We keep hearing the same thing from people who run server rooms. They want to switch a hung machine off and on from their desk, and see how much load a rack has left, without giving up any rack height. So I'd like a switched power strip that stands upright at the back of a 42U rack. It takes one 32 A three-phase feed at 400 V and must pass all 22 kW. The building's socket is the red five-pin IEC 60309 one, up to 1.5 m from the rack's foot. We need at least 20 outlets at 230 V, at least four of them for C20 plugs and the rest for C14. Each is switched separately over an ordinary RJ45 network lead and has a lamp. If the strip's own electronics die, every outlet must stay as it was. A fault in one machine may cut at most a quarter of the outlets. Staff should also read the load at the rack, link strips together, add a sensor and use a USB stick.

The space is 1,867 mm high, 65 wide and 80 deep from the rack's mounting sheet, not counting plugs. That sheet is 2 mm thick with 8 mm free behind it. It has two keyholes 933.45 mm apart, whose seats lie 466.7 mm from either end of the space. Entries are 16 mm, slots 9 mm, and the drop is 15 mm. The cord leaves through the floor, straight below. One person must hang it or swap it without tools, so 10 kg at most with its cord.

It runs day and night at -5 to 45 °C, with no fan. IP20, and 0.1 ohm at most to earth. People will pull the cord with 100 N, a plug with 60 N either way and a patch lead with 50 N. Plugs should hold against 10 N, and cords need tying beside each outlet. We'd sell about 4,000 a year, mid-priced.

# The design

**What the rack and the feed demand**

Three phases of 32 A at 400 V give √3 × 400 × 32 = 22 kW. The outlets are rated at 10 or 16 A, so the feed must be divided before it reaches them.

The worst load on the hanging points is the unit's weight plus a tug on the cord: 80 + 100 = 180 N, possibly all on one point. A 60 N pull on the last plug, 1,319 mm from the lower hanging point, loads the upper one with 60 × 1,319/933 = 85 N outward.

**Choices that set the layout**

| Question | Chosen | Alternative and why it loses |
|---|---|---|
| Protection | six 16 A breakers, two a phase, four outlets each | three breakers: one fault cuts a third of the outlets |
| Outlet rows | one row | two rows: a pair of C19 flanges needs 2 × 33 = 66 mm, and the space is 65 |
| Switching | latching relays | ordinary relays fall back to one state when the control supply dies |
| Wiring in a bank | one board and two bus wires | separate wires: three to each of 24 outlets |
| Housing | two folded steel troughs | aluminium extrusion: lighter, but every window and thread is a further operation, and 10 kg leaves room for steel |

Three outlets a breaker would give only 18. Four give 24: one C19 and three C13 in each bank.

**Spending the height**

The body is 1,794 × 55 × 62 mm. From the cord end come the distribution block, three pairs of breakers (180 to 344 mm), the controller (355 to 555), the metering board (543 to 710) and six banks at 177 mm pitch (714 to 1,774). The end plate's tabs begin at 1,776.

The cord end hangs downward. With the gland it reaches 460 mm below the lower peg, 6.7 mm inside the space. At the top 40 mm stay free for the 15 mm lift.

**Switching that outlives its controller**

A short pulse sets or resets each relay, and a magnet then holds it. Losing the control supply, a ribbon or the controller therefore moves no outlet. A light pipe carries each outlet's lamp from the relay board to the front.

The cord has 6 mm² cores, 32/6 = 5.3 A/mm². Bank wires are 4 mm², 16/4 = 4 A/mm². The neutral bus wire is 2.8 mm across, 16/6.2 = 2.6 A/mm².

**One outlet, from plug to board**

Each contact is a folded U of 0.6 mm phosphor bronze. A 2 mm blade spreads its two leaves by 0.55 mm each, and the walls of its room stop them soon after. I estimate 8 N a leaf in a C13, so a plug holds with 3 × 2 × 8 × 0.27 = 13 N.

The outlet body is trapped. Its flange lies behind the panel and its two feet stand on the relay board, 30 mm behind the panel face. A push goes through the feet into the board, which has six screws. A pull goes through the flange into the panel. The price is that an outlet can't be replaced from the front.

**Housing, earth and hanging**

The front panel carries the outlets, boards and breakers; the rear channel closes over it and carries the pegs. The panel is 52.2 mm wide in a 52.6 mm channel, and powder takes 0.28 of that 0.4 mm play.

Each bank's earth wire is bolted to its own post in the panel. Where its windows leave least, the panel still has 40 mm² of section, so 1.7 m of steel adds at most 0.14 × 1.7/40 = 0.006 ohm. Two metres of cord add 0.0175 × 2/6 = 0.006 ohm. A strap earths the rear channel, and toothed washers earth the end plates. Inside, the cord's earth core lies in a loop so that it comes taut last if the cord slips.

Two pegs with 8.6 mm necks and 14 mm heads enter the keyholes, and weight keeps them seated. A bridge lanced from the panel beside each outlet takes a cord tie.

**Materials and processes at 4,000 a year**

| Piece | Material | Process | What it asks of the shape |
|---|---|---|---|
| Channel, panel | DC01 steel, 1.2 mm | turret punch, brake, powder | 2 mm inside radius, holes clear of bends, earth points masked |
| End plates | DC01, 1.2 mm | progressive die, brake, powder | reliefs beside the tabs |
| Pegs | 11SMnPb30 | turned, blackened | round, edges broken |
| Outlets, bezel, buttons | PC-ABS V0 | injection moulded | draft, no undercuts |
| Light pipes | clear PC | injection moulded | draft |
| Contacts | phosphor bronze, tinned | multi-slide | one thickness, 1.2 mm bend radius |
| Bus wires | copper, tinned | cut from coil | stock diameter |
| Boards | FR4 | etched, placed, soldered | spacing between mains and safe side |
| Liner | PC V0 film, 0.5 mm | die-cut, folded warm | one hole |
| Labels | PET film | die-cut | rounded corners |

The 288,000 contacts and 96,000 outlet bodies a year justify their tools. The long troughs stay on general machines.

Breakers, terminals, current transformers, display, jacks, gland, plug, clinch parts and screws are bought.

**Order of assembly**

1. Press studs, standoffs and clinch nuts into the sheet parts, then coat them.
2. Build and test each bank: contacts into outlets, bus wires through, board on, solder.
3. Screw the banks and metering board in from behind; press in the light pipes.
4. Fit breakers, distribution block, and the controller on its bezel.
5. Fit the end plates, gland and cord, then wire up.
6. Lay the liner in the channel, connect its earth strap, close it, and fit pegs and labels.
7. Test earth, insulation and every outlet.

**Check against the brief**

| Target | Verdict |
|---|---|
| 1,867 × 65 × 80 mm | met: 1,820 with gland, 55 wide, at most 70 deep over buttons and switched-off breakers, with the pegs' play taken up |
| Keyholes, drop, room behind | met: pegs 933.45 apart, heads reach 4 mm behind the sheet |
| 10 kg | met: 8.2 kg with cord; the 1.8 kg left allows 75 g an outlet for the undrawn relays, lamps and other electronics |
| Socket within 1.5 m | met: red five-pin IEC 60309 plug; the 2 m cord leaves 0.5 m for the drop to the rack's foot |
| 20 outlets, four for C20 | met: 24, six for C20; separate switching and lamps not shown yet: the relays and lamps belong on the relay boards and aren't drawn |
| 22 kW | met by rating: two 16 A breakers a phase; heating to be tested |
| At most a quarter lost | met for a breaker trip: 4 of 24; to be tested that the building's breaker doesn't trip first on a short circuit |
| Outlets hold their state | right in principle, but the relays and their drivers aren't in the model yet; the drivers must give no pulse as the supply fails; to be tested with the supply cut |
| Display, network, linking, sensor, USB | met for the fittings: display, three buttons, four RJ45 jacks, one USB socket; circuits and software still to be worked out |
| IP20 | met by size against the 12 mm test finger: the tie slots are 14 × 3 mm, the pin openings are at most 7.5 × 2.9 mm, with live metal about 6 mm below; probe test to follow |
| Earth 0.1 ohm | 0.012 ohm worked out without joints; to be tested |
| -5 to 45 °C, no fan | no fan; about 45 W leaves through the skin; to be tested |
| Cord 100 N, plugs 60 N | to be tested |
| Patch lead 50 N | to be tested; the bezel bows by an estimated 1.4 mm |
| Plug holds 10 N | to be tested; 13 N estimated |
| Cord ties | met: one bridge an outlet |
| Swap by one person, no tools | met: lift 15 mm and draw off |
| Mid price | not costed; parts, tools and labour to be priced before release |

Weak spots, of which the last two stay open:
- Four outlets share 16 A, so heavy machines must be spread over the banks.
- A failed outlet means changing its whole bank.
- The contact leaves are worked hard: an estimated 510 MPa where they leave the web, against 550 for the strip. At the ends of the tolerances, spots of the surface may yield. A smaller spread, a gentler relief or a stronger strip must prevent that, and the plug's hold be worked out again.
- The bezel has only two screws, so a pulled patch lead moves the ports. Its ribs must grow thicker unless the jacks' solder joints are shown to bear the bow.

design.py (build123d, millimetres) builds the pieces and their assembly, and ends with product, the parts list, where each made piece names the folder of its shop programs. Its other words: bodies: what moves as one, the first standing still; joins: how the copies of a body hold; joints: a tree, each at 0 in the pose drawn; holds_by: the pair that keeps a setting, or hand, or load; stops: copies that meet at the end of a range; cables: drawn only; order: each copy with the way it comes from, and how far; show: about six seconds of the product at work; stands: false if it is held, hung or bolted down; mounted: what a wall, door or bench holds; yearly: how many are made in a year; spec: the ratings, loads, sizes and flows of such a product; tools: tool points with their payload. Part 1 of 2:

FILE: design.py
"""Vertical switched rack PDU: three phases, 32 A, 22 kW; 18 C13 and 6 C19 outlets in six banks."""
from math import copysign, cos, radians, sin

from build123d import *

# Places are in the panel's frame: x from the gland end, y across, z out of the front face.
LENGTH, WIDTH, DEPTH = 1794, 55, 62
FRONT = Location(Plane((0, DEPTH, WIDTH / 2), x_dir=(1, 0, 0), z_dir=(0, 1, 0)))
UP, DOWN = (Align.CENTER, Align.CENTER, Align.MIN), (Align.CENTER, Align.CENTER, Align.MAX)
FLIP = Rot(180, 0, 0)
DRAFT = 0.5

# Housing
SHEET, BEND, FLANGE = 1.2, 2, 16
INSIDE = WIDTH - 2 * SHEET
NESTED = INSIDE - 0.4  # the panel and the tabs; the powder coat takes 0.28 of their play
M3, CLEAR_M3, SINK_D, COLLAR_H = 3, 3.5, 5.2, 1.2  # thin-head screws in tapped collars as long as a nut
SIDE_SCREWS = [(LENGTH / 2 + 334 * (i - 2.5), -10) for i in range(6)]  # x, z
TAB_H, TAB_W, TAB_HOLE, RELIEF = 18, 28, 12, 1.6  # tabs of the end plates
TABS = [(0, DEPTH / 2 - SHEET, (-8, 8)), (90, NESTED / 2, (0,)), (-90, NESTED / 2, (0,))]  # way, reach, screws
END_SCREWS = [(x, -DEPTH / 2) for x in (TAB_HOLE, LENGTH - TAB_HOLE)]
TAB_SCREWS = [(x, y) for x, _ in END_SCREWS for y in TABS[0][2]]
GLAND_THREAD, GLAND_HOLE, GLAND_AF, GLAND_PROUD, CORD_D = 32, 32.5, 36, 26, 18  # M32 x 1.5
LINER_X, LINER_L, LINER_H, FILM, LINER_HOLE = 530, 1244, DEPTH - SHEET - FLANGE - 0.8, 0.5, 9

# Pegs for the rack's keyholes, 21 U apart
PEGS = [434 + 21 * 44.45 * i for i in range(2)]
PEG_BASE, PEG_HEAD, PEG_NECK, PEG_BORE, PEG_SINK, PEG_EDGE = 22, 14, 8.6, 4.5, 9, 0.4
PEG_BASE_H, PEG_NECK_H, PEG_H = 2.5, 3, 8.5
CLINCH_HOLE = 5.4

LABEL_T, LABEL_R = 0.1, 1
RATING_LABEL, WARNING_LABEL, FRONT_LABEL = (60, 113, 36), (472, 50, 36), (130, 65, 40)  # x, length, width

# Inlet
BONDING_SCREW = (24, 12)
STUD_D, EARTH_STUDS = 5, [(60, 12), (60, -12)]  # cord's earth; channel's strap
CHANNEL_STUD = (40, 10)  # flush under the rating label
BLOCK_X, BLOCK_W, BLOCK_H, WAY, WAY_Y = 117, 28.6, 21.7, 6.2, 8  # distribution blocks with two rows of spring clamps
POLES, NEUTRAL, COLUMNS = (12, 9, 6), 0, 15  # first columns of L1, L2, L3 and of N
WAYS = [BLOCK_X + WAY * (n - (COLUMNS - 1) / 2) for n in range(COLUMNS)]
BLOCK_STUDS = [(BLOCK_X + side * (COLUMNS * WAY / 2 + 7), 0) for side in (-1, 1)]
LUG_T, LUG_AXIS, LUG_L = 1, 2.5, 13.5  # M4 ring terminal

# Breakers in the order of their banks, two to a phase
BANK_PHASES = (2, 1, 0, 0, 1, 2)
BREAKERS = [(205 + 57 * phase, 10.5 if n > 2 else -10.5) for n, phase in enumerate(BANK_PHASES)]
BREAKER_H, BREAKER_WINDOW, BREAKER_POST, POST_Z, LUG_TURN = 34, (31.5, 15.5), 17, -38, 25
BREAKER_EARS = (-21, 21)
BREAKER_SCREWS = [(x + dx, y) for x, y in BREAKERS for dx in BREAKER_EARS]
BREAKER_LUGS = [(x + side * BREAKER_POST, y, 90 - 90 * side + copysign(LUG_TURN, y)) for x, y in BREAKERS for side in (-1, 1)]  # x, y, turn
SLEEVE_FROM, SLEEVE_L, SLEEVE_WALL = 6.5, 9, 0.5  # on each of these lugs, from its screw
ROCKER_PIVOT, ROCKER_WELL, ROCKER_THROW = -2, 5, 15

# Outlets: sizes run along x, then y; pins and contacts (x, y, turn) are earth, live, neutral; rooms are x, y, length, width
C13 = dict(boss=(15.8, 23), well=18, window=(26.5, 34.5), slot=(5, 2.4), pins=[(2, 0), (-2, -7), (-2, 7)],  # IEC 60320 sheet F
           contacts=[(2.5, 0, -90), (-2.5, -7, 90), (-2.5, 7, 90)], leaf=5, rooms=[(0, y, 16, 2.6) for y in (-7, 0, 7)])
C19 = dict(boss=(20, 28), well=20, window=(31, 39), slot=(2.4, 7), pins=[(4, 0), (-4, -6.5), (-4, 6.5)],  # IEC 60320 sheet J
           contacts=[(4, 0, 180), (-4, -7, 180), (-4, 7, 0)], leaf=7,
           rooms=[(4, 0, 2.6, 11), (-5, 0, 6, 2.4), *[room for side in (1, -1) for room in ((-4, 7.5 * side, 2.6, 10), (4.5, 9.5 * side, 7, 5))]])
LIP, WALL, BOSS_WALL, OUTLET_PLAY, KEY = 1.5, 1.3, 2, 0.25, 4.5
SEAT, SEAT_T, SEAT_LAP = -SHEET - 0.15, 1.6, 1  # the flange lies behind the panel and its powder coat
FOOT_T, DOWEL_D = 2, 1.5

# Contacts: a U of spring-hard strip; a blade 2 thick spreads each leaf by 0.55
STRIP, STRIP_R, TAIL_GAP, ROOT, WEB_END, WEB_STEP, BARB, SHOULDER = 0.6, 1.2, 3, -16.5, -21.5, 0.3, 1.2, 1
LEAF = [((TAIL_GAP + STRIP) / 2, -11.5), (0.65, -7), (1.6, -4.8)]  # x and z of its knee, throat and tip
WEB_OUT = WEB_STEP + STRIP_R + STRIP
WAIST, WAIST_L, WAIST_R = 1, 2, 1.2  # a round relief in each leaf where it leaves the web

# Banks: the bus wires pass through the eyes of the C19's contacts and between the tails of the C13s'
BANKS = [714 + 177 * i for i in range(6)]
BANK = [(28.5, C19), *[(72 + 41 * i, C13) for i in range(3)]]
OUTLETS = [(bank + x, kind) for bank in BANKS for x, kind in BANK]
EARTH_POST, POST_D, POST_H = (173, 0), 7.1, 22  # each bank's earth wire is bolted to the panel
BUS_D, BUS_Z, BUS_L, BUSES, EYE_D = 2.8, -POST_H - LUG_AXIS, 137, [(28.5, 0), (19.5, 7)], 3  # earth, neutral
LAMP, PIPE_HOLE = (18.5, 13), 3  # from its outlet
TIES, TIE = [(x - kind["window"][0] / 2 - 4, 0) for x, kind in OUTLETS], (14, 3, 2.5)  # bridges for the cords' ties: length, width, height

# Boards on standoffs
PCB, BOARD_Z, BOARD_W, BOARD_HOLE, STANDOFF_D = 1.6, -30, 48, 3.2, 4.2
BOARD_BACK = BOARD_Z - PCB
TAIL_END, TAIL_PLAY, DOWEL_HOLE, KEY_ROOM = BOARD_BACK - 2, 0.4, DOWEL_D + 0.2, 9
RELAY_L, RELAY_HEADER, RELAY_SADDLE = 175, (38, 18.5), (81, -6.5)
RELAY_HOLES = [(4, 18), *[(x - 23.5, -5.5) for x, _ in BANK[1:]], (171, -18), (171, 18)]
RELAY_FEEDS = [(36, -18.5, 0), (3.75, 1, 90)]  # terminals (x, y, turn): live, neutral
METER_X, METER_L, METER_SADDLE = 543, 167, (34, -10.8)
METER_HOLES = [(4.5, 18.5), (4.5, -18.5), (52, -18.5), (70, 18.5), (140, -18.5), (140, 18.5)]
METER_FEEDS = [(17.5, 16.5 - 11 * n, 0) for n in range(4)]  # L1, L2, L3, N
METER_HEADERS = [(140, -8), (161.3, 12)]  # to the controller, to the banks
CT_ROWS, CT_PITCH, CT_BORE = (154, 126), 16, 12
CTS = [(CT_ROWS[n % 2], CT_PITCH * (n // 2 - 1)) for n in range(6)]
TERMINAL, TERMINAL_IN, TERMINAL_PINS = (16.3, 6.5, 15.4), 6, 8.2
SADDLE_HOLE, SADDLE, SADDLE_Z = 4, (28, 11.2), -54.1
STANDOFFS = [(bank + x, y) for bank in BANKS for x, y in RELAY_HOLES] + [(METER_X + x, y) for x, y in METER_HOLES]
EARTH_POSTS = [(bank + EARTH_POST[0], EARTH_POST[1]) for bank in BANKS]
SADDLES = [(bank + RELAY_SADDLE[0], RELAY_SADDLE[1]) for bank in BANKS[:-1]] + [(METER_X + METER_SADDLE[0], METER_SADDLE[1])]

# Controller, about the bezel's middle
BEZEL_X, BEZEL, BEZEL_T, BEZEL_WINDOW, BEZEL_SCREWS = 455, (200, 46), 2.5, (174, 40), (-93.5, 93.5)
CONTROL, CONTROL_Z, CONTROL_HEADER = (172, 38), -14, (66, -13.2)
BOSSES = [(x, y) for x in (-82, -1, 82) for y in (-14.5, 14.5)]
RIB, RIB_Y, RIB_TIE = (170, 1.4, 12), 18.6, 4  # two ribs in the panel's window bear a pull on the ports: length, width, depth
DISPLAY_X, GLASS, DISPLAY_PINS = -54, (38, 30), 22
BUTTONS, BUTTON_D = [(-15, y) for y in (-12, 0, 12)], 6.5
COLLAR, PLUNGER_D, PLUNGER_H, STROKE = 1.2, 3.5, 9.5, 0.25
BEZEL_PLAY = 0.5  # over the buttons' collars and the display's frame
JACKS, JACK = [(x, y) for x in (17, 41) for y in (9, -9)], (16.5, 15.5)
JACK_PEGS, JACK_HOLE = [(1.9, y) for y in (-5.7, 5.7)], 3.45
USB_AT, USB = (68, 0), (5.8, 13.2)
USB_LEGS, USB_SLOT = [(1.84, 6.57), (1.84, -6.57), (-2.34, 0, 90)], (2.3, 1.3)  # of its shell

PLUG_D = 68
PLUG_AT = (-220, (WIDTH - PLUG_D) / 2, -DEPTH / 2)  # on the floor; the cord's 2 m are drawn shortened


def trough(length, width, height, wall, radius):
    """A folded U along x, its web on z = 0."""
    with BuildPart() as p:
        with BuildSketch(Plane.YZ):
            with Locations((0, height)):
                RectangleRounded(width, 2 * height, radius + wall)
                RectangleRounded(width - 2 * wall, 2 * (height - wall), radius, mode=Mode.SUBTRACT)
            Rectangle(width, height, align=(Align.CENTER, Align.MIN), mode=Mode.INTERSECT)
        extrude(amount=length)
    return p.part


def turned(*profile):
    """A round piece from its half section: radius, z."""
    with BuildPart() as p:
        with BuildSketch(Plane.XZ):
            Polygon(*profile, align=None)
        revolve(axis=Axis.Z)
    return p.part


def on_sides(points, width):
    """Places on both side walls, z pointing out."""
    return [Pos(x, side * width / 2, z) * Rot(-90 * side, 0, 0) for x, z in points for side in (1, -1)]


def at(points, z=0, x=0):
    """Places from points x, y and, if they have one, a turn."""
    return [Pos(x + px, py, z) * Rot(0, 0, sum(turn)) for px, py, *turn in points]


def countersink():
    return turned((0, 0), (SINK_D / 2, 0), (CLEAR_M3 / 2, (CLEAR_M3 - SINK_D) / 2), (CLEAR_M3 / 2, -SHEET), (0, -SHEET))


def tie_bridge():
    length, width, height = TIE
    top = [(-length / 2, 0), (height - length / 2, height), (length / 2 - height, height), (length / 2, 0)]
    with BuildPart() as p:
        with BuildSketch(Plane.YZ):
            Polygon(*[(y, z - SHEET) for y, z in top], *top[::-1], align=None)
        extrude(amount=width / 2, both=True)
    return p.part


def make_rear_channel():
    with BuildPart() as p:
        add(Pos(SHEET, 0, 0) * trough(LENGTH - 2 * SHEET, WIDTH, DEPTH, SHEET, BEND))
        with Locations(on_sides([(x, DEPTH + z) for x, z in SIDE_SCREWS + END_SCREWS], WIDTH)):
            add(countersink(), mode=Mode.SUBTRACT)
        with Locations([(x, 0) for x in PEGS]):
            Hole(CLINCH_HOLE / 2, SHEET)
        with Locations(CHANNEL_STUD):
            Hole(STUD_D / 2, SHEET)
    return p.part


def make_front_panel():
    with BuildPart() as p:
        add(Pos(SHEET, 0, 0) * FLIP * trough(LENGTH - 2 * SHEET, NESTED, FLANGE, SHEET, BEND))
        with BuildSketch():
            for x, kind in OUTLETS:
                with Locations((x, 0)):
                    Rectangle(*kind["window"])
            with Locations(TIES):
                Rectangle(*TIE[:2], rotation=90)
            with Locations(BREAKERS):
                Rectangle(*BREAKER_WINDOW)
            with Locations((BEZEL_X, 0)):
                Rectangle(*BEZEL_WINDOW)
            for points, d in (([(x + LAMP[0], LAMP[1]) for x, _ in OUTLETS], PIPE_HOLE), (STANDOFFS, STANDOFF_D), (EARTH_POSTS, POST_D),
                              (EARTH_STUDS + BLOCK_STUDS, STUD_D), ([BONDING_SCREW], CLINCH_HOLE), (TAB_SCREWS, CLEAR_M3)):
                with Locations(points):
                    Circle(d / 2)
        extrude(amount=-SHEET, mode=Mode.SUBTRACT)
        with Locations(TIES):
            add(tie_bridge())
        with Locations(BREAKER_SCREWS):
            add(countersink(), mode=Mode.SUBTRACT)
        with Locations(on_sides(SIDE_SCREWS, NESTED) + [Pos(BEZEL_X + x, 0) for x in BEZEL_SCREWS]):
            Cylinder((M3 + SHEET) / 2, SHEET + COLLAR_H, align=DOWN)
            Hole(M3 / 2, SHEET + COLLAR_H)
    return p.part


def make_foot_plate():
    """Outer face on z = 0, x toward the front."""
    with BuildPart() as p:
        with BuildSketch() as outline:
            Rectangle(DEPTH, WIDTH)
            corners = outline.vertices().group_by(Axis.X)
            fillet(corners[0], BEND + SHEET)
            fillet(outline.vertices().group_by(Axis.X)[-1], SHEET / 2)
            for way, reach, _ in TABS:
                with Locations(Rot(0, 0, way) * Pos(reach - BEND - SHEET, 0)):
                    Rectangle(DEPTH, TAB_W + 2 * RELIEF, align=(Align.MIN, Align.CENTER), mode=Mode.SUBTRACT)
                    with GridLocations(0, TAB_W + RELIEF, 1, 2):
                        Circle(RELIEF / 2, mode=Mode.SUBTRACT)
        extrude(amount=SHEET)
        for way, reach, screws in TABS:
            with BuildSketch(Rot(0, 0, way) * Pos(reach - BEND - SHEET, 0, BEND + SHEET) * Rot(90, 0, 0)):
                Circle(BEND + SHEET)
                Circle(BEND, mode=Mode.SUBTRACT)
                Rectangle(TAB_H, TAB_H, align=(Align.MIN, Align.MAX), mode=Mode.INTERSECT)
                with Locations((BEND, 0)):
                    Rectangle(SHEET, TAB_H - BEND - SHEET, align=Align.MIN)
            extrude(amount=TAB_W / 2, both=True)
            with Locations([Rot(0, 0, way) * Pos(reach, y, TAB_HOLE) * Rot(0, 90, 0) for y in screws]):
                Cylinder((M3 + SHEET) / 2, SHEET + COLLAR_H, align=DOWN)
                Hole(M3 / 2, SHEET + COLLAR_H)
    return p.part


def make_inlet_plate():
    with BuildPart() as p:
        add(make_foot_plate())
        Hole(GLAND_HOLE / 2, SHEET)
    return p.part


def make_liner():
    with BuildPart() as p:
        add(trough(LINER_L, INSIDE, LINER_H, FILM, BEND - FILM))
        with Locations((PEGS[1] - LINER_X, 0)):
            Hole(LINER_HOLE / 2, FILM)
    return p.part


def make_peg():
    with BuildPart() as p:
        Cylinder(PEG_BASE / 2, PEG_BASE_H, align=UP)
        Cylinder(PEG_NECK / 2, PEG_H, align=UP)
        with Locations((0, 0, PEG_H)):
            Cylinder(PEG_HEAD / 2, PEG_H - PEG_BASE_H - PEG_NECK_H, align=DOWN)
        rims = p.edges().filter_by(GeomType.CIRCLE).group_by(Axis.Z)
        chamfer([level.sort_by(SortBy.RADIUS)[-1] for level in rims[1:]], PEG_EDGE)
        with Locations((0, 0, PEG_H)):
            CounterSinkHole(PEG_BORE / 2, PEG_SINK / 2, counter_sink_angle=90)
    return p.part


def make_label(label):
    with BuildPart() as p:
        with BuildSketch():
            RectangleRounded(*label[1:], LABEL_R)
        extrude(amount=LABEL_T)
    return p.part


def boss_outline(kind):
    """The C13 is keyed by two bevels on its earth side."""
    with BuildSketch() as s:
        Rectangle(*kind["boss"])
        if kind is C13:
            chamfer(s.vertices().group_by(Axis.X)[-1], KEY)
        fillet(s.vertices(), 2.5 if kind is C13 else 3)
    return s.sketch


def dowels(kind):
    return [(2.5, side * (kind["boss"][1] - 0.5) / 2) for side in (1, -1)]


def outlet_shell(kind):
    """The wall round the well; its rim passes the panel's window from behind."""
    with BuildPart() as p:
        with BuildSketch(Plane.XY.offset(SEAT)) as s:
            RectangleRounded(*[size - 2 * OUTLET_PLAY for size in kind["window"]], 2)
        extrude(amount=-kind["well"] - SEAT, taper=DRAFT)
        extrude(s.sketch, amount=LIP - SEAT, taper=DRAFT)
    return p.part


def outlet_rooms(kind):
    """Each contact has a room whose walls stop its leaves before they take a set, and a seat that holds its barbs and web."""
    with BuildPart() as p:
        with BuildSketch(Plane.XY.offset(LIP - BOSS_WALL)):
            for x, y, length, width in kind["rooms"]:
                with Locations((x, y)):
                    Rectangle(length, width)
            add(offset(boss_outline(kind), -LIP, mode=Mode.PRIVATE), mode=Mode.INTERSECT)
            with Locations(at(kind["contacts"])):
                Rectangle(TAIL_GAP + 2 * STRIP + 1.4, kind["leaf"] + 0.6)
        extrude(amount=WEB_END + BOSS_WALL - LIP, taper=-DRAFT)
        with BuildSketch(Plane.XY.offset(ROOT)):
            with Locations(at(kind["contacts"])), Locations((0, (WEB_OUT - BARB + 0.13) / 2)):
                Rectangle(TAIL_GAP + 2 * STRIP, kind["leaf"] + WEB_OUT + BARB - 0.13)
        extrude(amount=WEB_END - ROOT, taper=-DRAFT)
    return p.part


def make_outlet(kind):
    (length, width), floor = kind["window"], LIP - kind["well"]
    with BuildPart() as p:
        add(outlet_shell(kind))
        with BuildSketch(Plane.XY.offset(SEAT - SEAT_T)):
            RectangleRounded(length + 2 * SEAT_LAP, width + 2 * SEAT_LAP, 2)
        extrude(amount=SEAT_T, taper=1)
        with BuildSketch(Plane.XY.offset(LIP)):
            RectangleRounded(length - 2 * (OUTLET_PLAY + WALL), width - 2 * (OUTLET_PLAY + WALL), 1.5)
        extrude(amount=-kind["well"], taper=DRAFT, mode=Mode.SUBTRACT)
        chamfer(p.edges().group_by(Axis.Z)[-1], 0.35)
        with BuildSketch(Plane.XY.offset(floor)):
            add(boss_outline(kind))
        extrude(amount=kind["well"], taper=DRAFT)
        fillet(p.edges().filter_by_position(Axis.Z, floor - 0.01, floor + 0.01), 0.3)
        # Two feet stand on the board, each with a dowel; the bus wires run between them
        with BuildSketch(Plane.XY.offset(-kind["well"])):
            offset(boss_outline(kind), 0.75)
        extrude(amount=BOARD_Z + kind["well"], taper=DRAFT)
        with BuildSketch(Plane.XY.offset(WEB_END)):
            Rectangle(length, kind["boss"][1] + 1.5 - 2 * FOOT_T)
        extrude(amount=BOARD_Z - WEB_END, taper=-DRAFT, mode=Mode.SUBTRACT)
        with Locations(at(dowels(kind), BOARD_Z)):
            Cylinder(DOWEL_D / 2, PCB, align=DOWN)
        add(outlet_rooms(kind), mode=Mode.SUBTRACT)
        with BuildSketch(Plane.XY.offset(LIP)):
            with Locations(kind["pins"]):
                Rectangle(*[size + 0.5 for size in kind["slot"]])
        extrude(amount=-BOSS_WALL, taper=7, mode=Mode.SUBTRACT)
    return p.part


def contact_side(kind, top):
    """Relief, leaf, barb, the shoulder that stands on the board, and tail, from the web's upper edge round to its lower: y, z, corner radius."""
    w, barb = kind["leaf"] / 2, WEB_END + 0.5
    relief = [(w - WAIST, ROOT, WAIST_R), (w - WAIST, ROOT + WAIST_L, WAIST_R), (w, ROOT + WAIST_L + WAIST, 0.3)]
    return [*relief, (w, top, 0.3), (-w, top, 0.3), (-w, ROOT, 0.3), (0.2 - w - BARB, ROOT, 0.3), (-w - BARB, barb, 0.3), (-w, barb, 0.3),
            (-w, BOARD_Z, 0.3), (SHOULDER - w, BOARD_Z, 0.1), (SHOULDER - w, TAIL_END, 0.3), (w, TAIL_END, 0.3), (w, WEB_END, 0.3)]


def make_contact(kind):
    """Its leaves spread along x; the web that joins them lies toward +y."""
    w, half = kind["leaf"] / 2, TAIL_GAP / 2 + STRIP
    with BuildPart() as p:
        with BuildSketch(Plane.XZ):
            with BuildLine():
                FilletPolyline((LEAF[0][0], TAIL_END), *LEAF, radius=STRIP_R + STRIP / 2)
            trace(line_width=STRIP)
        extrude(amount=w + BARB, both=True)
        with BuildSketch(Plane.YZ) as side:
            Polygon((w + WEB_STEP, WEB_END), (w + WEB_STEP, ROOT), *[(y, z) for y, z, _ in contact_side(kind, 0)], align=None)
            fillet([corner for corner in side.vertices() if abs(corner.X - w + WAIST) < 0.01], WAIST_R)
            if kind is C19:
                with Locations((0, BUS_Z)):
                    Circle(EYE_D / 2, mode=Mode.SUBTRACT)
        extrude(amount=half, mode=Mode.INTERSECT)
        mirror(about=Plane.YZ)
        add(Pos(0, w + WEB_OUT, ROOT) * Rot(90, 0, -90) * trough(ROOT - WEB_END, 2 * half, WEB_OUT + 1, STRIP, STRIP_R))
    return p.part


def tail_slots(kind):
    """Each contact's two slots in the board: their places and length."""
    length = kind["leaf"] - SHOULDER + TAIL_PLAY
    return [[place * Pos(side * LEAF[0][0], SHOULDER / 2) for side in (1, -1)] for place in at(kind["contacts"])], length


def make_bus_wire():
    with BuildPart() as p:
        with BuildSketch(Plane.YZ):
            Circle(BUS_D / 2)
        extrude(amount=BUS_L)
    return p.part


def make_light_pipe():
    """Six crush ribs grip the hole; its powder coat adds 0.14 to their 0.1 of interference."""
    shank, rib, tip = PIPE_HOLE / 2 - 0.15, 0.5, BOARD_Z + 1.5
    with BuildPart() as p:
        add(turned((0, 1), (1.8, 1), (2, 0.8), (2, 0), (shank, 0), (shank - 0.3, tip), (0, tip)))
        with PolarLocations(PIPE_HOLE / 2 + 0.05 - rib, 6):
            add(turned((0, 0), (rib, 0), (rib, -2), (0.1, -3), (0, -3)))
    return p.part


def board(length, width, middle, screws, holes, size):
    with BuildPart() as p:
        with BuildSketch():
            with Locations((middle, 0)):
                RectangleRounded(length, width, 1)
        extrude(amount=PCB)
        with Locations(screws):
            Hole(BOARD_HOLE / 2, PCB)
        with Locations(holes):
            Hole(size / 2, PCB)
    return p.part


def make_relay_board():
    with BuildPart() as p:
        add(board(RELAY_L, BOARD_W, RELAY_L / 2, RELAY_HOLES, [RELAY_SADDLE], SADDLE_HOLE))
        with BuildSketch():
            for x, kind in BANK:
                pairs, length = tail_slots(kind)
                with Locations([Pos(x, 0) * place for pair in pairs for place in pair]):
                    SlotOverall(length, STRIP + TAIL_PLAY, rotation=90)
                with Locations(at(dowels(kind), x=x)):
                    Circle(DOWEL_HOLE / 2)
            with Locations((RELAY_L, EARTH_POST[1])):  # the earth screw goes in through this notch
                SlotCenterToCenter(2 * (RELAY_L - EARTH_POST[0]), KEY_ROOM)
        extrude(amount=PCB, mode=Mode.SUBTRACT)
    return p.part

def make_metering_board():
    return board(METER_L, BOARD_W, METER_L / 2, METER_HOLES, [METER_SADDLE], SADDLE_HOLE)


def make_controller_board():
    with BuildPart() as p:
        add(board(*CONTROL, 0, BOSSES, [(x + dx, y + dy) for x, y in JACKS for dx, dy in JACK_PEGS], JACK_HOLE))
        with BuildSketch(), Locations(at(USB_LEGS, x=USB_AT[0])):
            SlotOverall(*USB_SLOT)
        extrude(amount=PCB, mode=Mode.SUBTRACT)
    return p.part


def make_bezel():
    with BuildPart() as p:
        with BuildSketch():
            RectangleRounded(*BEZEL, 3)
        extrude(amount=BEZEL_T, taper=1)
        fillet(p.edges().group_by(Axis.Z)[-1], 1)
        with BuildSketch():
            with Locations(BOSSES):
                Circle(3)
        extrude(amount=CONTROL_Z, taper=DRAFT)
        fillet(p.faces().filter_by(Plane.XY).sort_by(SortBy.AREA)[-1].inner_wires().edges(), 0.6)
        with BuildSketch():
            with GridLocations(0, 2 * RIB_Y, 1, 2):
                Rectangle(*RIB[:2])
            with Locations([(x, (y + copysign(RIB_Y, y)) / 2) for x, y in BOSSES]):
                Rectangle(RIB_TIE, RIB_Y - BOSSES[-1][1])
        extrude(amount=-RIB[2], taper=DRAFT)
        with BuildSketch(Plane.XY.offset(CONTROL_Z)):
            with Locations(BOSSES):
                Circle(1.2)
        extrude(amount=-CONTROL_Z, taper=DRAFT, mode=Mode.SUBTRACT)
        with BuildSketch():
            for points, (length, width) in (([(DISPLAY_X, 0)], GLASS), (JACKS, JACK), ([USB_AT], USB)):
                with Locations(points):
                    RectangleRounded(length + 0.6, width + 0.6, 0.5)
            with Locations(BUTTONS):
                Circle(BUTTON_D / 2 + 0.35)
        extrude(amount=BEZEL_T, taper=-1, mode=Mode.SUBTRACT)
        with Locations([(x, 0, BEZEL_T) for x in BEZEL_SCREWS]):
            CounterSinkHole(CLEAR_M3 / 2, 3.36, counter_sink_angle=90)
    return p.part


def make_button():
    """It sits loosely on the switch's plunger, and its collar keeps it under the bezel."""
    r, top, seat, socket = BUTTON_D / 2, BEZEL_T + 1.5, CONTROL_Z + PLUNGER_H, PLUNGER_D / 2 + 0.1
    over, under = -BEZEL_PLAY, -BEZEL_PLAY - COLLAR
    return turned((0, top), (r - 0.6, top), (r - 0.1, top - 0.5), (r, over), (r + COLLAR, over), (r + COLLAR, under), (r, under), (r - 0.2, seat - 3),
                  (socket, seat - 3), (socket, seat), (socket - 0.5, seat), (socket - 0.6, top - 1.8), (0, top - 1.8))


# Bought parts: outlines and mounting faces, without the clinch parts' heads, the washers' teeth or the gland's claw
def screw(d, length, head, height, sunk=False, key=0):
    with BuildPart() as p:
        if sunk:
            add(turned((0, 0), (head / 2, 0), (d / 2, -height), (d / 2, -length), (0, -length)))
        else:
            add(turned((0, height), (head * 0.3, height), (head / 2, height * 0.45), (head / 2, 0), (d / 2, 0), (d / 2, -length), (0, -length)))
        with BuildSketch(Plane.XY.offset(0 if sunk else height)):
            if key:
                RegularPolygon(key / 2, 6, major_radius=False)
            else:
                Rectangle(d * 0.9, d / 5)
                Rectangle(d / 5, d * 0.9)
        extrude(amount=-d / 3, mode=Mode.SUBTRACT)
    return p.part


def ring(outer, bore, height):
    return turned((bore / 2, 0), (outer / 2, 0), (outer / 2, height), (bore / 2, height))


def nut(across, bore, height):
    with BuildPart() as p:
        with BuildSketch():
            RegularPolygon(across / 2, 6, major_radius=False)
            Circle(bore / 2, mode=Mode.SUBTRACT)
        extrude(amount=height)
    return p.part


def make_clinch_nut():
    return turned((2, 2), (3.95, 2), (3.95, 0), (CLINCH_HOLE / 2, 0), (CLINCH_HOLE / 2, -0.9), (2, -0.9))


def make_gland():
    """Outer face of the wall on z = 0, thread toward +z."""
    with BuildPart() as p:
        with Locations((0, 0, -GLAND_PROUD)):
            add(nut(GLAND_AF, CORD_D, GLAND_PROUD))
        with BuildSketch(Plane.XZ) as dome:
            Rectangle(GLAND_AF / 2 + 2, GLAND_PROUD, align=(Align.MIN, Align.MAX))
            fillet(dome.vertices().group_by(Axis.Y)[0].sort_by(Axis.X)[-1], 10)
        revolve(axis=Axis.Z, mode=Mode.INTERSECT)
        with Locations((0, 0, -6)):  # between the body's collar and the dome nut
            add(ring(2 * GLAND_AF, GLAND_THREAD, 2), mode=Mode.SUBTRACT)
        add(ring(GLAND_THREAD, CORD_D, 11))
    return p.part


def make_plug():
    """IEC 60309, 32 A, 3P+N+E, earth at six o'clock; the cord enters at z = 0."""
    with BuildPart() as p:
        add(turned((0, 25), (22, 25), (31, 95), (PLUG_D / 2, 100), (PLUG_D / 2, 111), (31.7, 111), (31.7, 157), (27.8, 157), (27.8, 111), (0, 111)))
        with Locations((0, 0, 111)):
            with PolarLocations(30.3 / 2, 4, 72, 288):
                add(turned((0, 0), (3, 0), (3, 44), (2, 45), (0, 45)))
            with Locations((30.3 / 2, 0)):
                add(turned((0, 0), (4, 0), (4, 44), (3, 45), (0, 45)))
            with Locations((31.7, 0)):
                Box(4.6, 5, 46, align=UP)
    return p.part


def make_plug_nut():
    return turned((CORD_D / 2, 0), (17, 0), (23, 7), (23, 25), (CORD_D / 2, 25))


def make_lug(outer, bore, length, axis, barrel, wire):
    with BuildPart() as p:
        add(ring(outer, bore, LUG_T))
        with Locations((bore / 2 + 0.5, 0)):
            Box(length - bore / 2 - 0.5, 4, LUG_T, align=(Align.MIN, Align.CENTER, Align.MIN))
        with BuildSketch(Plane.YZ.offset(length)), Locations((0, axis)):
            Circle(axis - 0.1)
            Circle(wire / 2, mode=Mode.SUBTRACT)
        extrude(amount=-barrel)
    return p.part


def make_lug_sleeve():
    """Shrunk over a lug's barrel and the end of its wire, so that lugs of two phases stay insulated however they turn."""
    with BuildPart() as p:
        with BuildSketch(Plane.YZ.offset(SLEEVE_FROM)):
            for wall, mode in ((SLEEVE_WALL, Mode.ADD), (0, Mode.SUBTRACT)):
                with Locations((0, LUG_T / 2)):
                    Rectangle(4 + 2 * wall, LUG_T + 2 * wall, mode=mode)
                with Locations((0, LUG_AXIS)):
                    Circle(LUG_AXIS - 0.1 + wall, mode=mode)
        extrude(amount=SLEEVE_L)
    return p.part


def make_terminal_block():
    """Each way has its own spring clamp, and a pusher that opens it."""
    with BuildPart() as p:
        Box(COLUMNS * WAY, BLOCK_W, BLOCK_H, align=DOWN)
        Box(COLUMNS * WAY + 26, 12, 3, align=DOWN)
        with Locations(at(BLOCK_STUDS, x=-BLOCK_X)):
            Hole(2.75, 3)
        with Locations([(x - BLOCK_X, 0, -BLOCK_H) for x in WAYS]):
            with GridLocations(0, 2 * WAY_Y, 1, 2):
                Hole(2.6, 6)
            with GridLocations(0, 6, 1, 2):
                Box(3.5, 2.5, 1, mode=Mode.SUBTRACT)
        with Locations([(WAYS[n] - BLOCK_X - WAY / 2, 0, -BLOCK_H) for n in POLES]):  # seams between the poles
            Box(0.3, BLOCK_W, 2, mode=Mode.SUBTRACT)
    return p.part


def make_board_terminal():
    """The wire enters from -x."""
    with BuildPart() as p:
        Box(*TERMINAL, align=DOWN)
        with Locations(Pos(-TERMINAL[0] / 2, 0, -TERMINAL_IN) * Rot(0, 90, 0)):
            Hole(2.4, 5)
    return p.part


def make_saddle():
    """An arrowhead whose wings spring open behind the board, a stem, and a loop with a slit for the wires."""
    (width, height), middle, wing, tip = SADDLE, SADDLE_Z - BOARD_BACK, SADDLE_HOLE / 2 + 0.4, PCB + 6.5
    with BuildPart() as p:
        Cylinder(SADDLE_HOLE / 2 - 0.1, PCB - 0.3, align=UP)
        with BuildSketch(Plane.XZ):
            Polygon((0, 0), (0.5, 0), (0.5, tip - 1.2), (wing - 0.6, PCB), (wing, PCB), (0.9, tip), (0, tip), align=None)
            mirror(about=Plane.YZ)
        extrude(amount=1, both=True)
        Box(7, 7, 1.5, align=DOWN)
        with BuildSketch(Plane.YZ):
            Rectangle(3, -middle, align=(Align.CENTER, Align.MAX))
            with Locations((0, middle)):
                RectangleRounded(width, height, 2.5)
                RectangleRounded(width - 2, height - 2, 1.5, mode=Mode.SUBTRACT)
                Rectangle(1, height, align=(Align.CENTER, Align.MAX), mode=Mode.SUBTRACT)
        extrude(amount=2.5, both=True)
    return p.part


def make_breaker():
    with BuildPart() as p:
        with Locations((0, 0, -SHEET)):
            Box(50, 19, BREAKER_H, align=DOWN)
            Box(BREAKER_WINDOW[0] - 0.5, BREAKER_WINDOW[1] - 0.5, SHEET + 1.5, align=UP)
            with Locations([(x, 0) for x in BREAKER_EARS]):
                Hole(M3 / 2, 6)
        with Locations([(x, 0, POST_Z) for x in (-BREAKER_POST, BREAKER_POST)]):
            Box(9, 9, 4, align=UP)
            Hole(2, 8)
        with Locations((0, 0, ROCKER_PIVOT - ROCKER_WELL)):
            Box(26.6, 11, 10, align=UP, mode=Mode.SUBTRACT)
        with Locations((0, 0, ROCKER_PIVOT)):
            Cylinder(1.3, 13.4, rotation=(90, 0, 0), mode=Mode.SUBTRACT)
    return p.part


def make_rocker():
    """Drawn on, flush in its guard."""
    heel = (12 * sin(radians(ROCKER_THROW)) - ROCKER_WELL) / cos(radians(ROCKER_THROW))
    with BuildPart() as p:
        with BuildSketch(Plane.XZ):
            Polygon((-12, -ROCKER_WELL), (12, heel), (12, 3.2), (-12, 3.2), align=None)
        extrude(amount=5.3, both=True)
        Cylinder(1.25, 13, rotation=(90, 0, 0))
    return p.part


def make_transformer():
    with BuildPart() as p:
        Box(10, 15.5, CT_BORE, align=DOWN)
        with Locations(Pos(0, 0, -CT_BORE) * Rot(0, 90, 0)):
            Cylinder(15.5 / 2, 10)
            Hole(3.8, 10)
    return p.part


def make_display():
    with BuildPart() as p:
        with Locations((0, 0, -BEZEL_PLAY)):
            Box(47, 35, 4, align=DOWN)
            Box(*GLASS, BEZEL_T, align=UP)
            with GridLocations(2 * DISPLAY_PINS, 0, 2, 1):  # pin header and spacer
                Box(2.5, 20, -CONTROL_Z - BEZEL_PLAY, align=DOWN)
    return p.part


def make_jack():
    """RJ45: mouth 11.9 x 6.8, latch slots 6.3 and 4.06, catch 2.4 deep."""
    with BuildPart() as p:
        Box(*JACK, BEZEL_T - CONTROL_Z, align=DOWN)
        with Locations(at(JACK_PEGS, CONTROL_Z - BEZEL_T)):
            Cylinder(1.6, 3, align=DOWN)
        for x, length, width, top, depth in ((-1.6, 6.8, 11.9, 0, 8.7), (0.9, 5, 6.3, 0, 11),
                                             (4.4, 2, 4.06, 0, 2.4), (4.4, 2, 6.3, -2.4, 8.6)):
            with Locations((x, 0, top)):
                Box(length, width, depth, align=DOWN, mode=Mode.SUBTRACT)
    return p.part


def make_usb():
    """USB type A: mouth 12.5 x 5.1, with its tongue."""
    with BuildPart() as p:
        Box(*USB, BEZEL_T - CONTROL_Z, align=DOWN)
        Box(5.1, 12.5, 9, align=DOWN, mode=Mode.SUBTRACT)
        with Locations((1, 0, -0.5)):
            Box(1.8, 11.1, 9, align=DOWN)
    return p.part


def make_switch():
    with BuildPart() as p:
        Box(6, 6, 3.5, align=UP)
        with Locations((0, 0, 3.5)):
            Hole(PLUNGER_D / 2 + 0.05, 2 + STROKE)
    return p.part


def make_plunger():
    return turned((0, 1.5), (PLUNGER_D / 2, 1.5), (PLUNGER_D / 2, PLUNGER_H), (0, PLUNGER_H))


if __name__ == "__main__":
    inlet = Location(Plane((0, 0, -DEPTH / 2), x_dir=(0, 0, 1), z_dir=(1, 0, 0)))
    foot = Location(Plane((LENGTH, 0, -DEPTH / 2), x_dir=(0, 0, 1), z_dir=(-1, 0, 0)))
    plug = Location(Plane(PLUG_AT, x_dir=(0, 0, -1), z_dir=(-1, 0, 0)))
    pegs = [(x, 0) for x in PEGS]
    earths = [place * FLIP for place in at(EARTH_STUDS, -SHEET)] + [Pos(*CHANNEL_STUD, SHEET - DEPTH)]
    feet = [place * FLIP for place in at(BLOCK_STUDS, -SHEET)]
    posts = [place * FLIP for place in at([(x, y, 180) for x, y in EARTH_POSTS], -POST_H) + at(BREAKER_LUGS, POST_Z)]
    feeds = [place for x in BANKS for place in at(RELAY_FEEDS, BOARD_BACK, x)] + at(METER_FEEDS, BOARD_BACK, METER_X)
    peg, c13, c19, bus, pipe = make_peg(), make_outlet(C13), make_outlet(C19), make_bus_wire(), make_light_pipe()
    contact, c19_contact, terminal, saddle = make_contact(C13), make_contact(C19), make_board_terminal(), make_saddle()
    relay_board, button, breaker, rocker = make_relay_board(), make_button(), make_breaker(), make_rocker()
    transformer, jack, switch, plunger, clinch = make_transformer(), make_jack(), make_switch(), make_plunger(), make_clinch_nut()
    lug, ring_lug, sleeve = make_lug(10, 5.3, 18, 3.2, 9, 4.4), make_lug(8, 4.3, LUG_L, LUG_AXIS, 6, BUS_D), make_lug_sleeve()
    case_screw, bezel_screw, peg_screw = screw(M3, 5, SINK_D, 1.1, True), screw(M3, 6, 6.72, 1.86, True, 2), screw(4, 12, 8.96, 2.48, True, 2.5)
    pan_screw, tapping_screw, terminal_screw = screw(M3, 6, 5.6, 2.4), screw(2.9, 9.5, 5.5, 2.4), screw(4, 7, 7, 4)
    post, plate_washer = ring(POST_D, 4, POST_H), ring(6, 3.2, 0.8)
    standoff, stud = ring(STANDOFF_D, M3, -BOARD_Z), turned((0, 0), (STUD_D / 2, 0), (STUD_D / 2, 12), (0, 12))
    toothed, washer, stud_nut = ring(10, 5.3, 1), ring(10, 5.3, 1), nut(8, STUD_D, 4.7)
    assembly = Compound(children=[
        Pos(0, 0, -DEPTH) * make_rear_channel(),  # Rear channel
        Pos() * make_front_panel(),  # Front panel
        inlet * make_inlet_plate(),  # Inlet plate
        foot * make_foot_plate(),  # Foot plate
        *[place * case_screw for place in at(BREAKER_SCREWS) + on_sides(SIDE_SCREWS + END_SCREWS, WIDTH)],  # Case screw
        *[place * plate_washer for place in at(TAB_SCREWS)],  # Plate washer
        *[place * pan_screw for place in at(TAB_SCREWS, 0.8)],  # Plate screw
        Pos(LINER_X, 0, SHEET - DEPTH) * make_liner(),  # Liner
        *[place * FLIP * peg for place in at(pegs, -DEPTH)],  # Peg
        *[place * FLIP * peg_screw for place in at(pegs, -DEPTH - PEG_H)],  # Peg screw
        *[place * clinch for place in at(pegs, SHEET - DEPTH) + [Pos(*BONDING_SCREW, -SHEET) * FLIP]],  # Clinch nut
        Pos(*BONDING_SCREW) * screw(4, 6, 8, 3.1),  # Bonding screw
        Pos(RATING_LABEL[0], 0, -DEPTH) * FLIP * make_label(RATING_LABEL),  # Rating label
        Pos(WARNING_LABEL[0], 0, -DEPTH) * FLIP * make_label(WARNING_LABEL),  # Warning label
        Pos(FRONT_LABEL[0], 0) * make_label(FRONT_LABEL),  # Front label
        inlet * make_gland(),  # Gland
        inlet * Pos(0, 0, SHEET) * nut(GLAND_AF, GLAND_THREAD, 5),  # Gland locknut
        plug * make_plug(),  # Plug
        plug * make_plug_nut(),  # Plug nut
        *[place * Pos(0, 0, -SHEET) * stud for place in earths],  # Earth stud
        *[place * Pos(0, 0, z) * toothed for z in (0, 2) for place in earths],  # Toothed washer
        *[place * Pos(0, 0, 1) * Rot(0, 0, turn) * lug for place, turn in zip(earths, (180, 180, 0))],  # Earth lug
        *[place * Pos(0, 0, z) * stud_nut for place, z in zip(feet + earths, (4, 4, 3, 3, 3))],  # Nut
        *[place * Pos(0, 0, -SHEET) * stud for place in feet],  # Block stud
        *[place * Pos(0, 0, 3) * washer for place in feet],  # Washer
        Pos(BLOCK_X, 0, -SHEET) * make_terminal_block(),  # Terminal block
        *[place * breaker for place in at(BREAKERS)],  # Breaker
        *[place * rocker for place in at(BREAKERS, ROCKER_PIVOT)],  # Breaker rocker
        *[Pos(x, 0) * c13 for x, kind in OUTLETS if kind is C13],  # C13 outlet
        *[Pos(x, 0) * c19 for x, kind in OUTLETS if kind is C19],  # C19 outlet
        *[place * contact for x, kind in OUTLETS if kind is C13 for place in at(kind["contacts"], x=x)],  # Contact
        *[place * c19_contact for x, kind in OUTLETS if kind is C19 for place in at(kind["contacts"], x=x)],  # C19 contact
        *[place * bus for x in BANKS for place in at(BUSES, BUS_Z, x)],  # Bus wire
        *[place * FLIP * post for place in at(EARTH_POSTS)],  # Earth post
        *[place * ring_lug for place in posts],  # Ring lug
        *[place * FLIP * sleeve for place in at(BREAKER_LUGS, POST_Z)],  # Lug sleeve
        *[place * Pos(0, 0, LUG_T) * terminal_screw for place in posts],  # Terminal screw
        *[place * terminal for place in feeds],  # Board terminal
        *[place * saddle for place in at(SADDLES, BOARD_BACK)],  # Wire saddle
        *[Pos(x + LAMP[0], LAMP[1]) * pipe for x, _ in OUTLETS],  # Light pipe
        *[Pos(x, 0, BOARD_BACK) * relay_board for x in BANKS],  # Relay board
        Pos(METER_X, 0, BOARD_BACK) * make_metering_board(),  # Metering board
        *[place * transformer for place in at(CTS, BOARD_BACK, METER_X)],  # Current transformer
        *[place * FLIP * standoff for place in at(STANDOFFS)],  # Standoff
        *[place * FLIP * pan_screw for place in at(STANDOFFS, BOARD_BACK)],  # Board screw
        Pos(BEZEL_X, 0) * make_bezel(),  # Bezel
        *[Pos(BEZEL_X + x, 0, BEZEL_T) * bezel_screw for x in BEZEL_SCREWS],  # Bezel screw
        Pos(BEZEL_X, 0, CONTROL_Z - PCB) * make_controller_board(),  # Controller board
        *[place * FLIP * tapping_screw for place in at(BOSSES, CONTROL_Z - PCB, BEZEL_X)],  # Tapping screw
        Pos(BEZEL_X + DISPLAY_X, 0) * make_display(),  # Display
        *[place * jack for place in at(JACKS, BEZEL_T, BEZEL_X)],  # Network jack
        Pos(BEZEL_X + USB_AT[0], USB_AT[1], BEZEL_T) * make_usb(),  # USB socket
        *[place * switch for place in at(BUTTONS, CONTROL_Z, BEZEL_X)],  # Switch
        *[place * plunger for place in at(BUTTONS, CONTROL_Z, BEZEL_X)],  # Switch plunger
        *[place * button for place in at(BUTTONS, 0, BEZEL_X)],  # Button
    ])
    assembly.locate(FRONT)


def world(x, y, z):
    return [x, DEPTH + z, WIDTH / 2 - y]


def copies(name, count, first=1):
    return [f"{name}-{n}" for n in range(first, first + count)]


ALONG, BACK, OUT, IN, ABOVE, BELOW = [1, 0, 0], [-1, 0, 0], [0, 1, 0], [0, -1, 0], [0, 0, 1], [0, 0, -1]
PHASES = ("brown", "black", "grey")


GAUGE, LAYERS = 4.2, (-47.7, -52, -56.3)  # of a 4 mm2 wire; z of the harness's three layers
LANES = [-21.5 + 4.3 * n for n in range(7)]


def wire(d, colour, *stations):
    """Each station is x, y, z and, unless it runs along the body there, its way."""
    return {"d": d, "finish": f"{colour} plastic", "through": [["frame", world(*s[:3]), s[3] if s[3:] else ALONG] for s in stations]}


def from_block(column, side, y, z):
    """Out of a way of the distribution block, and over into a lane."""
    x = WAYS[column]
    return (x, side * WAY_Y, 4 - SHEET - BLOCK_H, IN), (x, side * WAY_Y, -3 - SHEET - BLOCK_H, IN), (x + 12, y, z)


def into_terminal(x, y, turn):
    way, z = (cos(radians(turn)), sin(radians(turn))), BOARD_BACK - TERMINAL_IN
    return [(x - reach * way[0], y - reach * way[1], z, [way[0], 0, -way[1]]) for reach in (TERMINAL[0] / 2 + 1, TERMINAL[0] / 2 - 4)]

def wiring():
    """Cord 5 x 6 mm2. Every other mains and earth wire is 4 mm2, 600 V, 105 C; its wall of 0.8 is reinforced insulation."""
    axis, (near, middle, far), lug = -DEPTH / 2, LAYERS, -SHEET - 4.2
    cables = [{**wire(CORD_D, "black", PLUG_AT, (-GLAND_PROUD - 20, 0, axis), (16, 0, axis)), "finish": "black rubber"}]
    for n, (column, colour) in enumerate(zip((*POLES, NEUTRAL), PHASES + ("blue",))):
        x, y, z, start = WAYS[column], 20.5, -19.5 - 5.5 * n, radians(60 * n)
        cables.append(wire(5, colour, (16, 5 * sin(start), axis + 5 * cos(start)), (55, y, z), (x - 16, y, z), (x - 4, 15, -38, ABOVE),
                           (x, WAY_Y, -28, OUT), (x, WAY_Y, 4 - SHEET - BLOCK_H, OUT)))
    (x, y), (x2, y2), (x3, y3) = *EARTH_STUDS, CHANNEL_STUD
    cables.append(wire(4.4, "green", (16, -4.8, axis + 1.5), (x - 12, -8, -42), (x + 2, -8, -28, OUT), (x - 20, -10, -14, BACK), (x - 32, 1, -10, BELOW),
                       (x - 21, y, lug), (x - 10, y, lug)))  # a loop, so that the earth is the last core to come taut if the cord slips
    cables.append(wire(4.4, "green", (x2 - 10, y2, lug, BACK), (x2 - 20, y2, lug, BACK), (x2 - 32, -20, -24, IN), (x2 - 10, -20, -46),
                       (x3 + 30, -2, -53, BELOW), (x3 + 20, y3, -DEPTH - lug, BACK), (x3 + 10, y3, -DEPTH - lug, BACK)))  # a loop, so that the channel lifts off
    gather, post, bore = METER_X - 40, POST_Z - LUG_AXIS, BOARD_BACK - CT_BORE
    for n, ((x, y), phase, bank) in enumerate(zip(BREAKERS, BANK_PHASES, BANKS)):
        side, (c, s) = copysign(1, y), (cos(radians(LUG_TURN)), sin(radians(LUG_TURN)))
        line, load = [(x + end * (BREAKER_POST + LUG_L * c), y + end * side * LUG_L * s, post, [c, 0, -side * s]) for end in (-1, 1)]
        lane = side * 2.3, (post, near, middle)[phase]
        cables.append(wire(GAUGE, PHASES[phase], *from_block(POLES[phase] + 2, side, *lane)[:3 if phase else 2], *[(line[0] - 22, *lane)] * (phase > 0), line))
        cts = []  # through the bank's own transformer, and over the other row
        for row in CT_ROWS[::-1]:
            through = row == CTS[n][0]
            ct_y = CTS[n][1] + (0 if through else CT_PITCH / 2 if n % 2 else -CT_PITCH / 2)
            cts += [(METER_X + row + dx, max(-23, min(23, ct_y)), bore if through else bore - 7) for dx in (-5, 5)]
        lane = side * (11 + 4.3 * phase), middle
        banks = [(BANKS[0] + 4, cts[-1][1], middle), *[(x, LANES[n + 1], middle) for x in (BANKS[0] + 60, BANKS[n - 1] + 100)]] if n else []
        cables.append(wire(GAUGE, PHASES[phase], load, (load[0] + 14, side * 20.5, near - 1), (load[0] + 34, *lane), (BEZEL_X - 60, *lane),
                           (gather, LANES[n], middle), (SADDLES[-1][0] + 6, LANES[n], middle), (cts[0][0] - 25, cts[0][1], middle), *cts, *banks,
                           (bank + 4, LANES[1], middle if n else near), *into_terminal(bank + RELAY_FEEDS[0][0], *RELAY_FEEDS[0][1:])))
        x, y, turn = RELAY_FEEDS[1]
        cables.append(wire(GAUGE, "blue", *from_block(NEUTRAL + n, 1 if n == 5 else -1, LANES[n], far), (bank - 77, LANES[n], far), (bank - 10, LANES[0], far),
                           (bank + x, LANES[0] - 0.5, near, OUT), *into_terminal(bank + x, y, turn)))
    for (x, *place), column, y, colour in zip(METER_FEEDS, (*[pole + 1 for pole in POLES], NEUTRAL + 5), (12.9, 8.6, -8.6, -12.9), PHASES + ("blue",)):
        cables.append(wire(GAUGE, colour, *from_block(column, copysign(1, y), y, near), (gather - 30, y, near), *into_terminal(METER_X + x, *place)))
    # Ribbons, drawn round
    (a, y), (b, y2), plugged = METER_HEADERS[1], RELAY_HEADER, BOARD_BACK - 9
    cables.append(wire(3, "light grey", (METER_X + a, y, BOARD_Z + 9, OUT), (BANKS[0] - 2, 20, BOARD_Z + 9, IN), (BANKS[0] - 2, 23, near + 8, IN),
                       (BANKS[0] + 12, 23, near + 8), (BANKS[0] + b - 15, 23, near), (BANKS[0] + b - 2, y2, plugged, OUT)))
    for start, end in zip(BANKS, BANKS[1:]):
        cables.append(wire(3, "light grey", (start + b + 2, y2, plugged, IN), (start + b + 13, 22.5, middle), (end + b - 13, 22.5, middle), (end + b - 2, y2, plugged, OUT)))
    (a, y), (b, y2) = CONTROL_HEADER, METER_HEADERS[0]
    # The controller's ribbon crosses the metering board's bare mains in a sleeve of 600 V, whose wall of 0.5 is reinforced insulation
    cables.append(wire(6, "black", (BEZEL_X + a, y, CONTROL_Z - PCB - 9, IN), (BEZEL_X + a + 10, y, BOARD_Z), (METER_X + 25, -12, -5),
                       (METER_X + b - 15, -12, -5), (METER_X + b, y2, BOARD_Z + 9, IN)))
    return cables


def made(folder, material, finish):
    return {"folder": folder, "material": material, "finish": finish}


def bought(name, material, finish, **more):
    return {"bought": name, "material": material, "finish": finish, **more}


def thread(male, d, pitch, start, end, x=0):
    return {"male": male, "d": d, "pitch": pitch, "from": [x, 0, start], "to": [x, 0, end]}


def put(names, way, travel):
    return {"put": names, "from": way, "travel": travel}


PAINT, BLACK_ZINC = "#34343c paint", "black zinc steel"
BREAKER = "hydraulic-magnetic circuit breaker 16 A 250 V, one pole, M4 screw terminals, flush rocker switch"
SWITCH = "tactile switch 6 x 6 x 9.5, 3.4 N"
PLUG = "plug IEC 60309 32 A 400 V 3P+N+E"
outlets = [f"{'C19' if kind is C19 else 'C13'} outlet-{sum(k is kind for _, k in OUTLETS[:n + 1])}" for n, (_, kind) in enumerate(OUTLETS)]
contacts = [name for n in range(6) for name in copies("C19 contact", 3, 3 * n + 1) + copies("Contact", 9, 9 * n + 1)]
on_controller, on_meter = ["Display-1", "USB socket-1", *copies("Network jack", 4)], copies("Current transformer", 6) + copies("Board terminal", 4, 13)
standoffs, labels = copies("Standoff", len(STANDOFFS)) + copies("Earth post", 6), ["Rating label-1", "Warning label-1"]
studs = copies("Earth stud", 2) + copies("Block stud", 2)

product = {
    "name": "Vertical switched rack PDU",
    "yearly": 4000,
    "pieces": {
        "Rear channel": made("rear_channel", "steel DC01", PAINT),
        "Front panel": made("front_panel", "steel DC01", PAINT),
        "Inlet plate": made("inlet_plate", "steel DC01", PAINT),
        "Foot plate": made("foot_plate", "steel DC01", PAINT),
        "Liner": made("liner", "PC V0", "black plastic"),
        "Peg": made("peg", "free-cutting steel 11SMnPb30", "blackened steel"),
        "Rating label": made("rating_label", "PET", "white plastic"),
        "Warning label": made("warning_label", "PET", "white plastic"),
        "Front label": made("front_label", "PET", "#c4c4cc plastic"),
        "C13 outlet": made("c13_outlet", "PC-ABS V0", "black plastic"),
        "C19 outlet": made("c19_outlet", "PC-ABS V0", "black plastic"),
        "Contact": made("contact", "phosphor bronze", "tin"),
        "C19 contact": made("c19_contact", "phosphor bronze", "tin"),
        "Bus wire": made("bus_wire", "copper", "tin"),
        "Light pipe": made("light_pipe", "PC", "clear"),
        "Relay board": made("relay_board", "FR4", "green"),
        "Metering board": made("metering_board", "FR4", "green"),
        "Controller board": made("controller_board", "FR4", "green"),
        "Bezel": made("bezel", "PC-ABS V0", "#22272b plastic"),
        "Button": made("button", "PC-ABS V0", "dark grey plastic"),
        "Case screw": bought("undercut flat-head screw M3x5, head 5.2 x 1.1", "steel", "blackened steel", threads=[thread(True, 3, 0.5, -1.1, -5)]),
        "Plate screw": {"bought": "ISO7045 M3x6", "finish": BLACK_ZINC},
        "Plate washer": bought("toothed lock washer DIN 6798 M3", "steel", BLACK_ZINC),
        "Peg screw": {"bought": "ISO10642 M4x12", "finish": "blackened steel"},
        "Bezel screw": {"bought": "ISO10642 M3x6", "finish": "blackened steel"},
        "Bonding screw": {"bought": "ISO7045 M4x6"},
        "Board screw": {"bought": "ISO7045 M3x6"},
        "Tapping screw": {"bought": "TAPPING 2.9x9.5"},
        "Clinch nut": {"bought": "CLINCH M4"},
        "Standoff": {"bought": "STANDOFF M3x30", "finish": "blackened steel"},
        "Earth post": {"bought": "STANDOFF M4x22", "finish": BLACK_ZINC},
        "Earth stud": {"bought": "STUD M5x12", "finish": BLACK_ZINC},
        "Block stud": {"bought": "STUD M5x12", "finish": BLACK_ZINC},
        "Nut": {"bought": "ISO4032 M5"},
        "Washer": {"bought": "ISO7089 M5"},
        "Toothed washer": bought("toothed lock washer DIN 6798 M5", "steel", "zinc steel"),
        "Earth lug": bought("ring terminal M5, 6 mm2", "copper", "tin"),
        "Ring lug": bought("ring terminal M4, 4 to 6 mm2", "copper", "tin"),
        "Lug sleeve": bought("heat-shrink sleeve 600 V 105 C, wall 0.5, 9 long", "PVC", "black plastic"),
        "Terminal screw": bought("pan-head screw M4x7 with captive spring washer", "steel", "zinc steel", threads=[thread(True, 4, 0.7, 0, -7)]),
        "Board terminal": bought("push-in PCB terminal block, 1 pole, 0.2 to 6 mm2, 32 A 500 V", "PA6 V0", "grey plastic", grams=3),
        "Wire saddle": bought("wire saddle on a stem, arrowhead for a hole of 4", "PA6 V0", "white plastic"),
        "Gland": bought("cable gland M32 x 1.5 for 11 to 21 mm, with claw and seal", "PA6", "black plastic", grams=30, threads=[thread(True, 32, 1.5, 0, 11)]),
        "Gland locknut": bought("gland locknut M32 x 1.5, 36 across flats", "brass", "nickel", threads=[thread(False, 32, 1.5, 0, 5)]),
        "Plug": bought(PLUG, "PA6", "#c8322d plastic", grams=230),
        "Plug nut": bought(PLUG, "PA6", "grey plastic", grams=20),
        "Terminal block": bought("push-in distribution terminal blocks 41 A 690 V, 0.2 to 6 mm2: three of 6 ways and one of 12, with flanges", "PA6 V0", "grey plastic", grams=95),
        "Breaker": bought(BREAKER, "PBT-GF30", "#2c2c33 plastic", grams=62, threads=[
            *[thread(False, 3, 0.5, -SHEET, -SHEET - 6, x) for x in BREAKER_EARS], *[thread(False, 4, 0.7, POST_Z, POST_Z + 8, x) for x in (-BREAKER_POST, BREAKER_POST)]]),
        "Breaker rocker": bought(BREAKER, "PBT-GF30", "#2c2c33 plastic", grams=3),
        "Current transformer": bought("current transformer 40 A 1000:1", "PBT-GF30", "black plastic", grams=9),
        "Display": bought("LCD module 1.8 in 128 x 160 with backlight, 3.3 V 0.15 W", "glass", "#8c9ba3 plastic", grams=12),
        "Network jack": bought("RJ45 jack 8P8C, upright", "PBT-GF30", "black plastic", grams=4),
        "USB socket": bought("USB A socket, upright", "steel", "nickel", grams=2),
        "Switch": bought(SWITCH, "PA6", "black plastic"),
        "Switch plunger": bought(SWITCH, "PA6", "black plastic"),
    },
    "bodies": {"frame": ["Front panel-1"], **{f"rocker {n}": [f"Breaker rocker-{n}"] for n in range(1, 7)},
               **{f"button {n}": [f"Button-{n}", f"Switch plunger-{n}"] for n in range(1, 4)}},  # a button only rests on its plunger
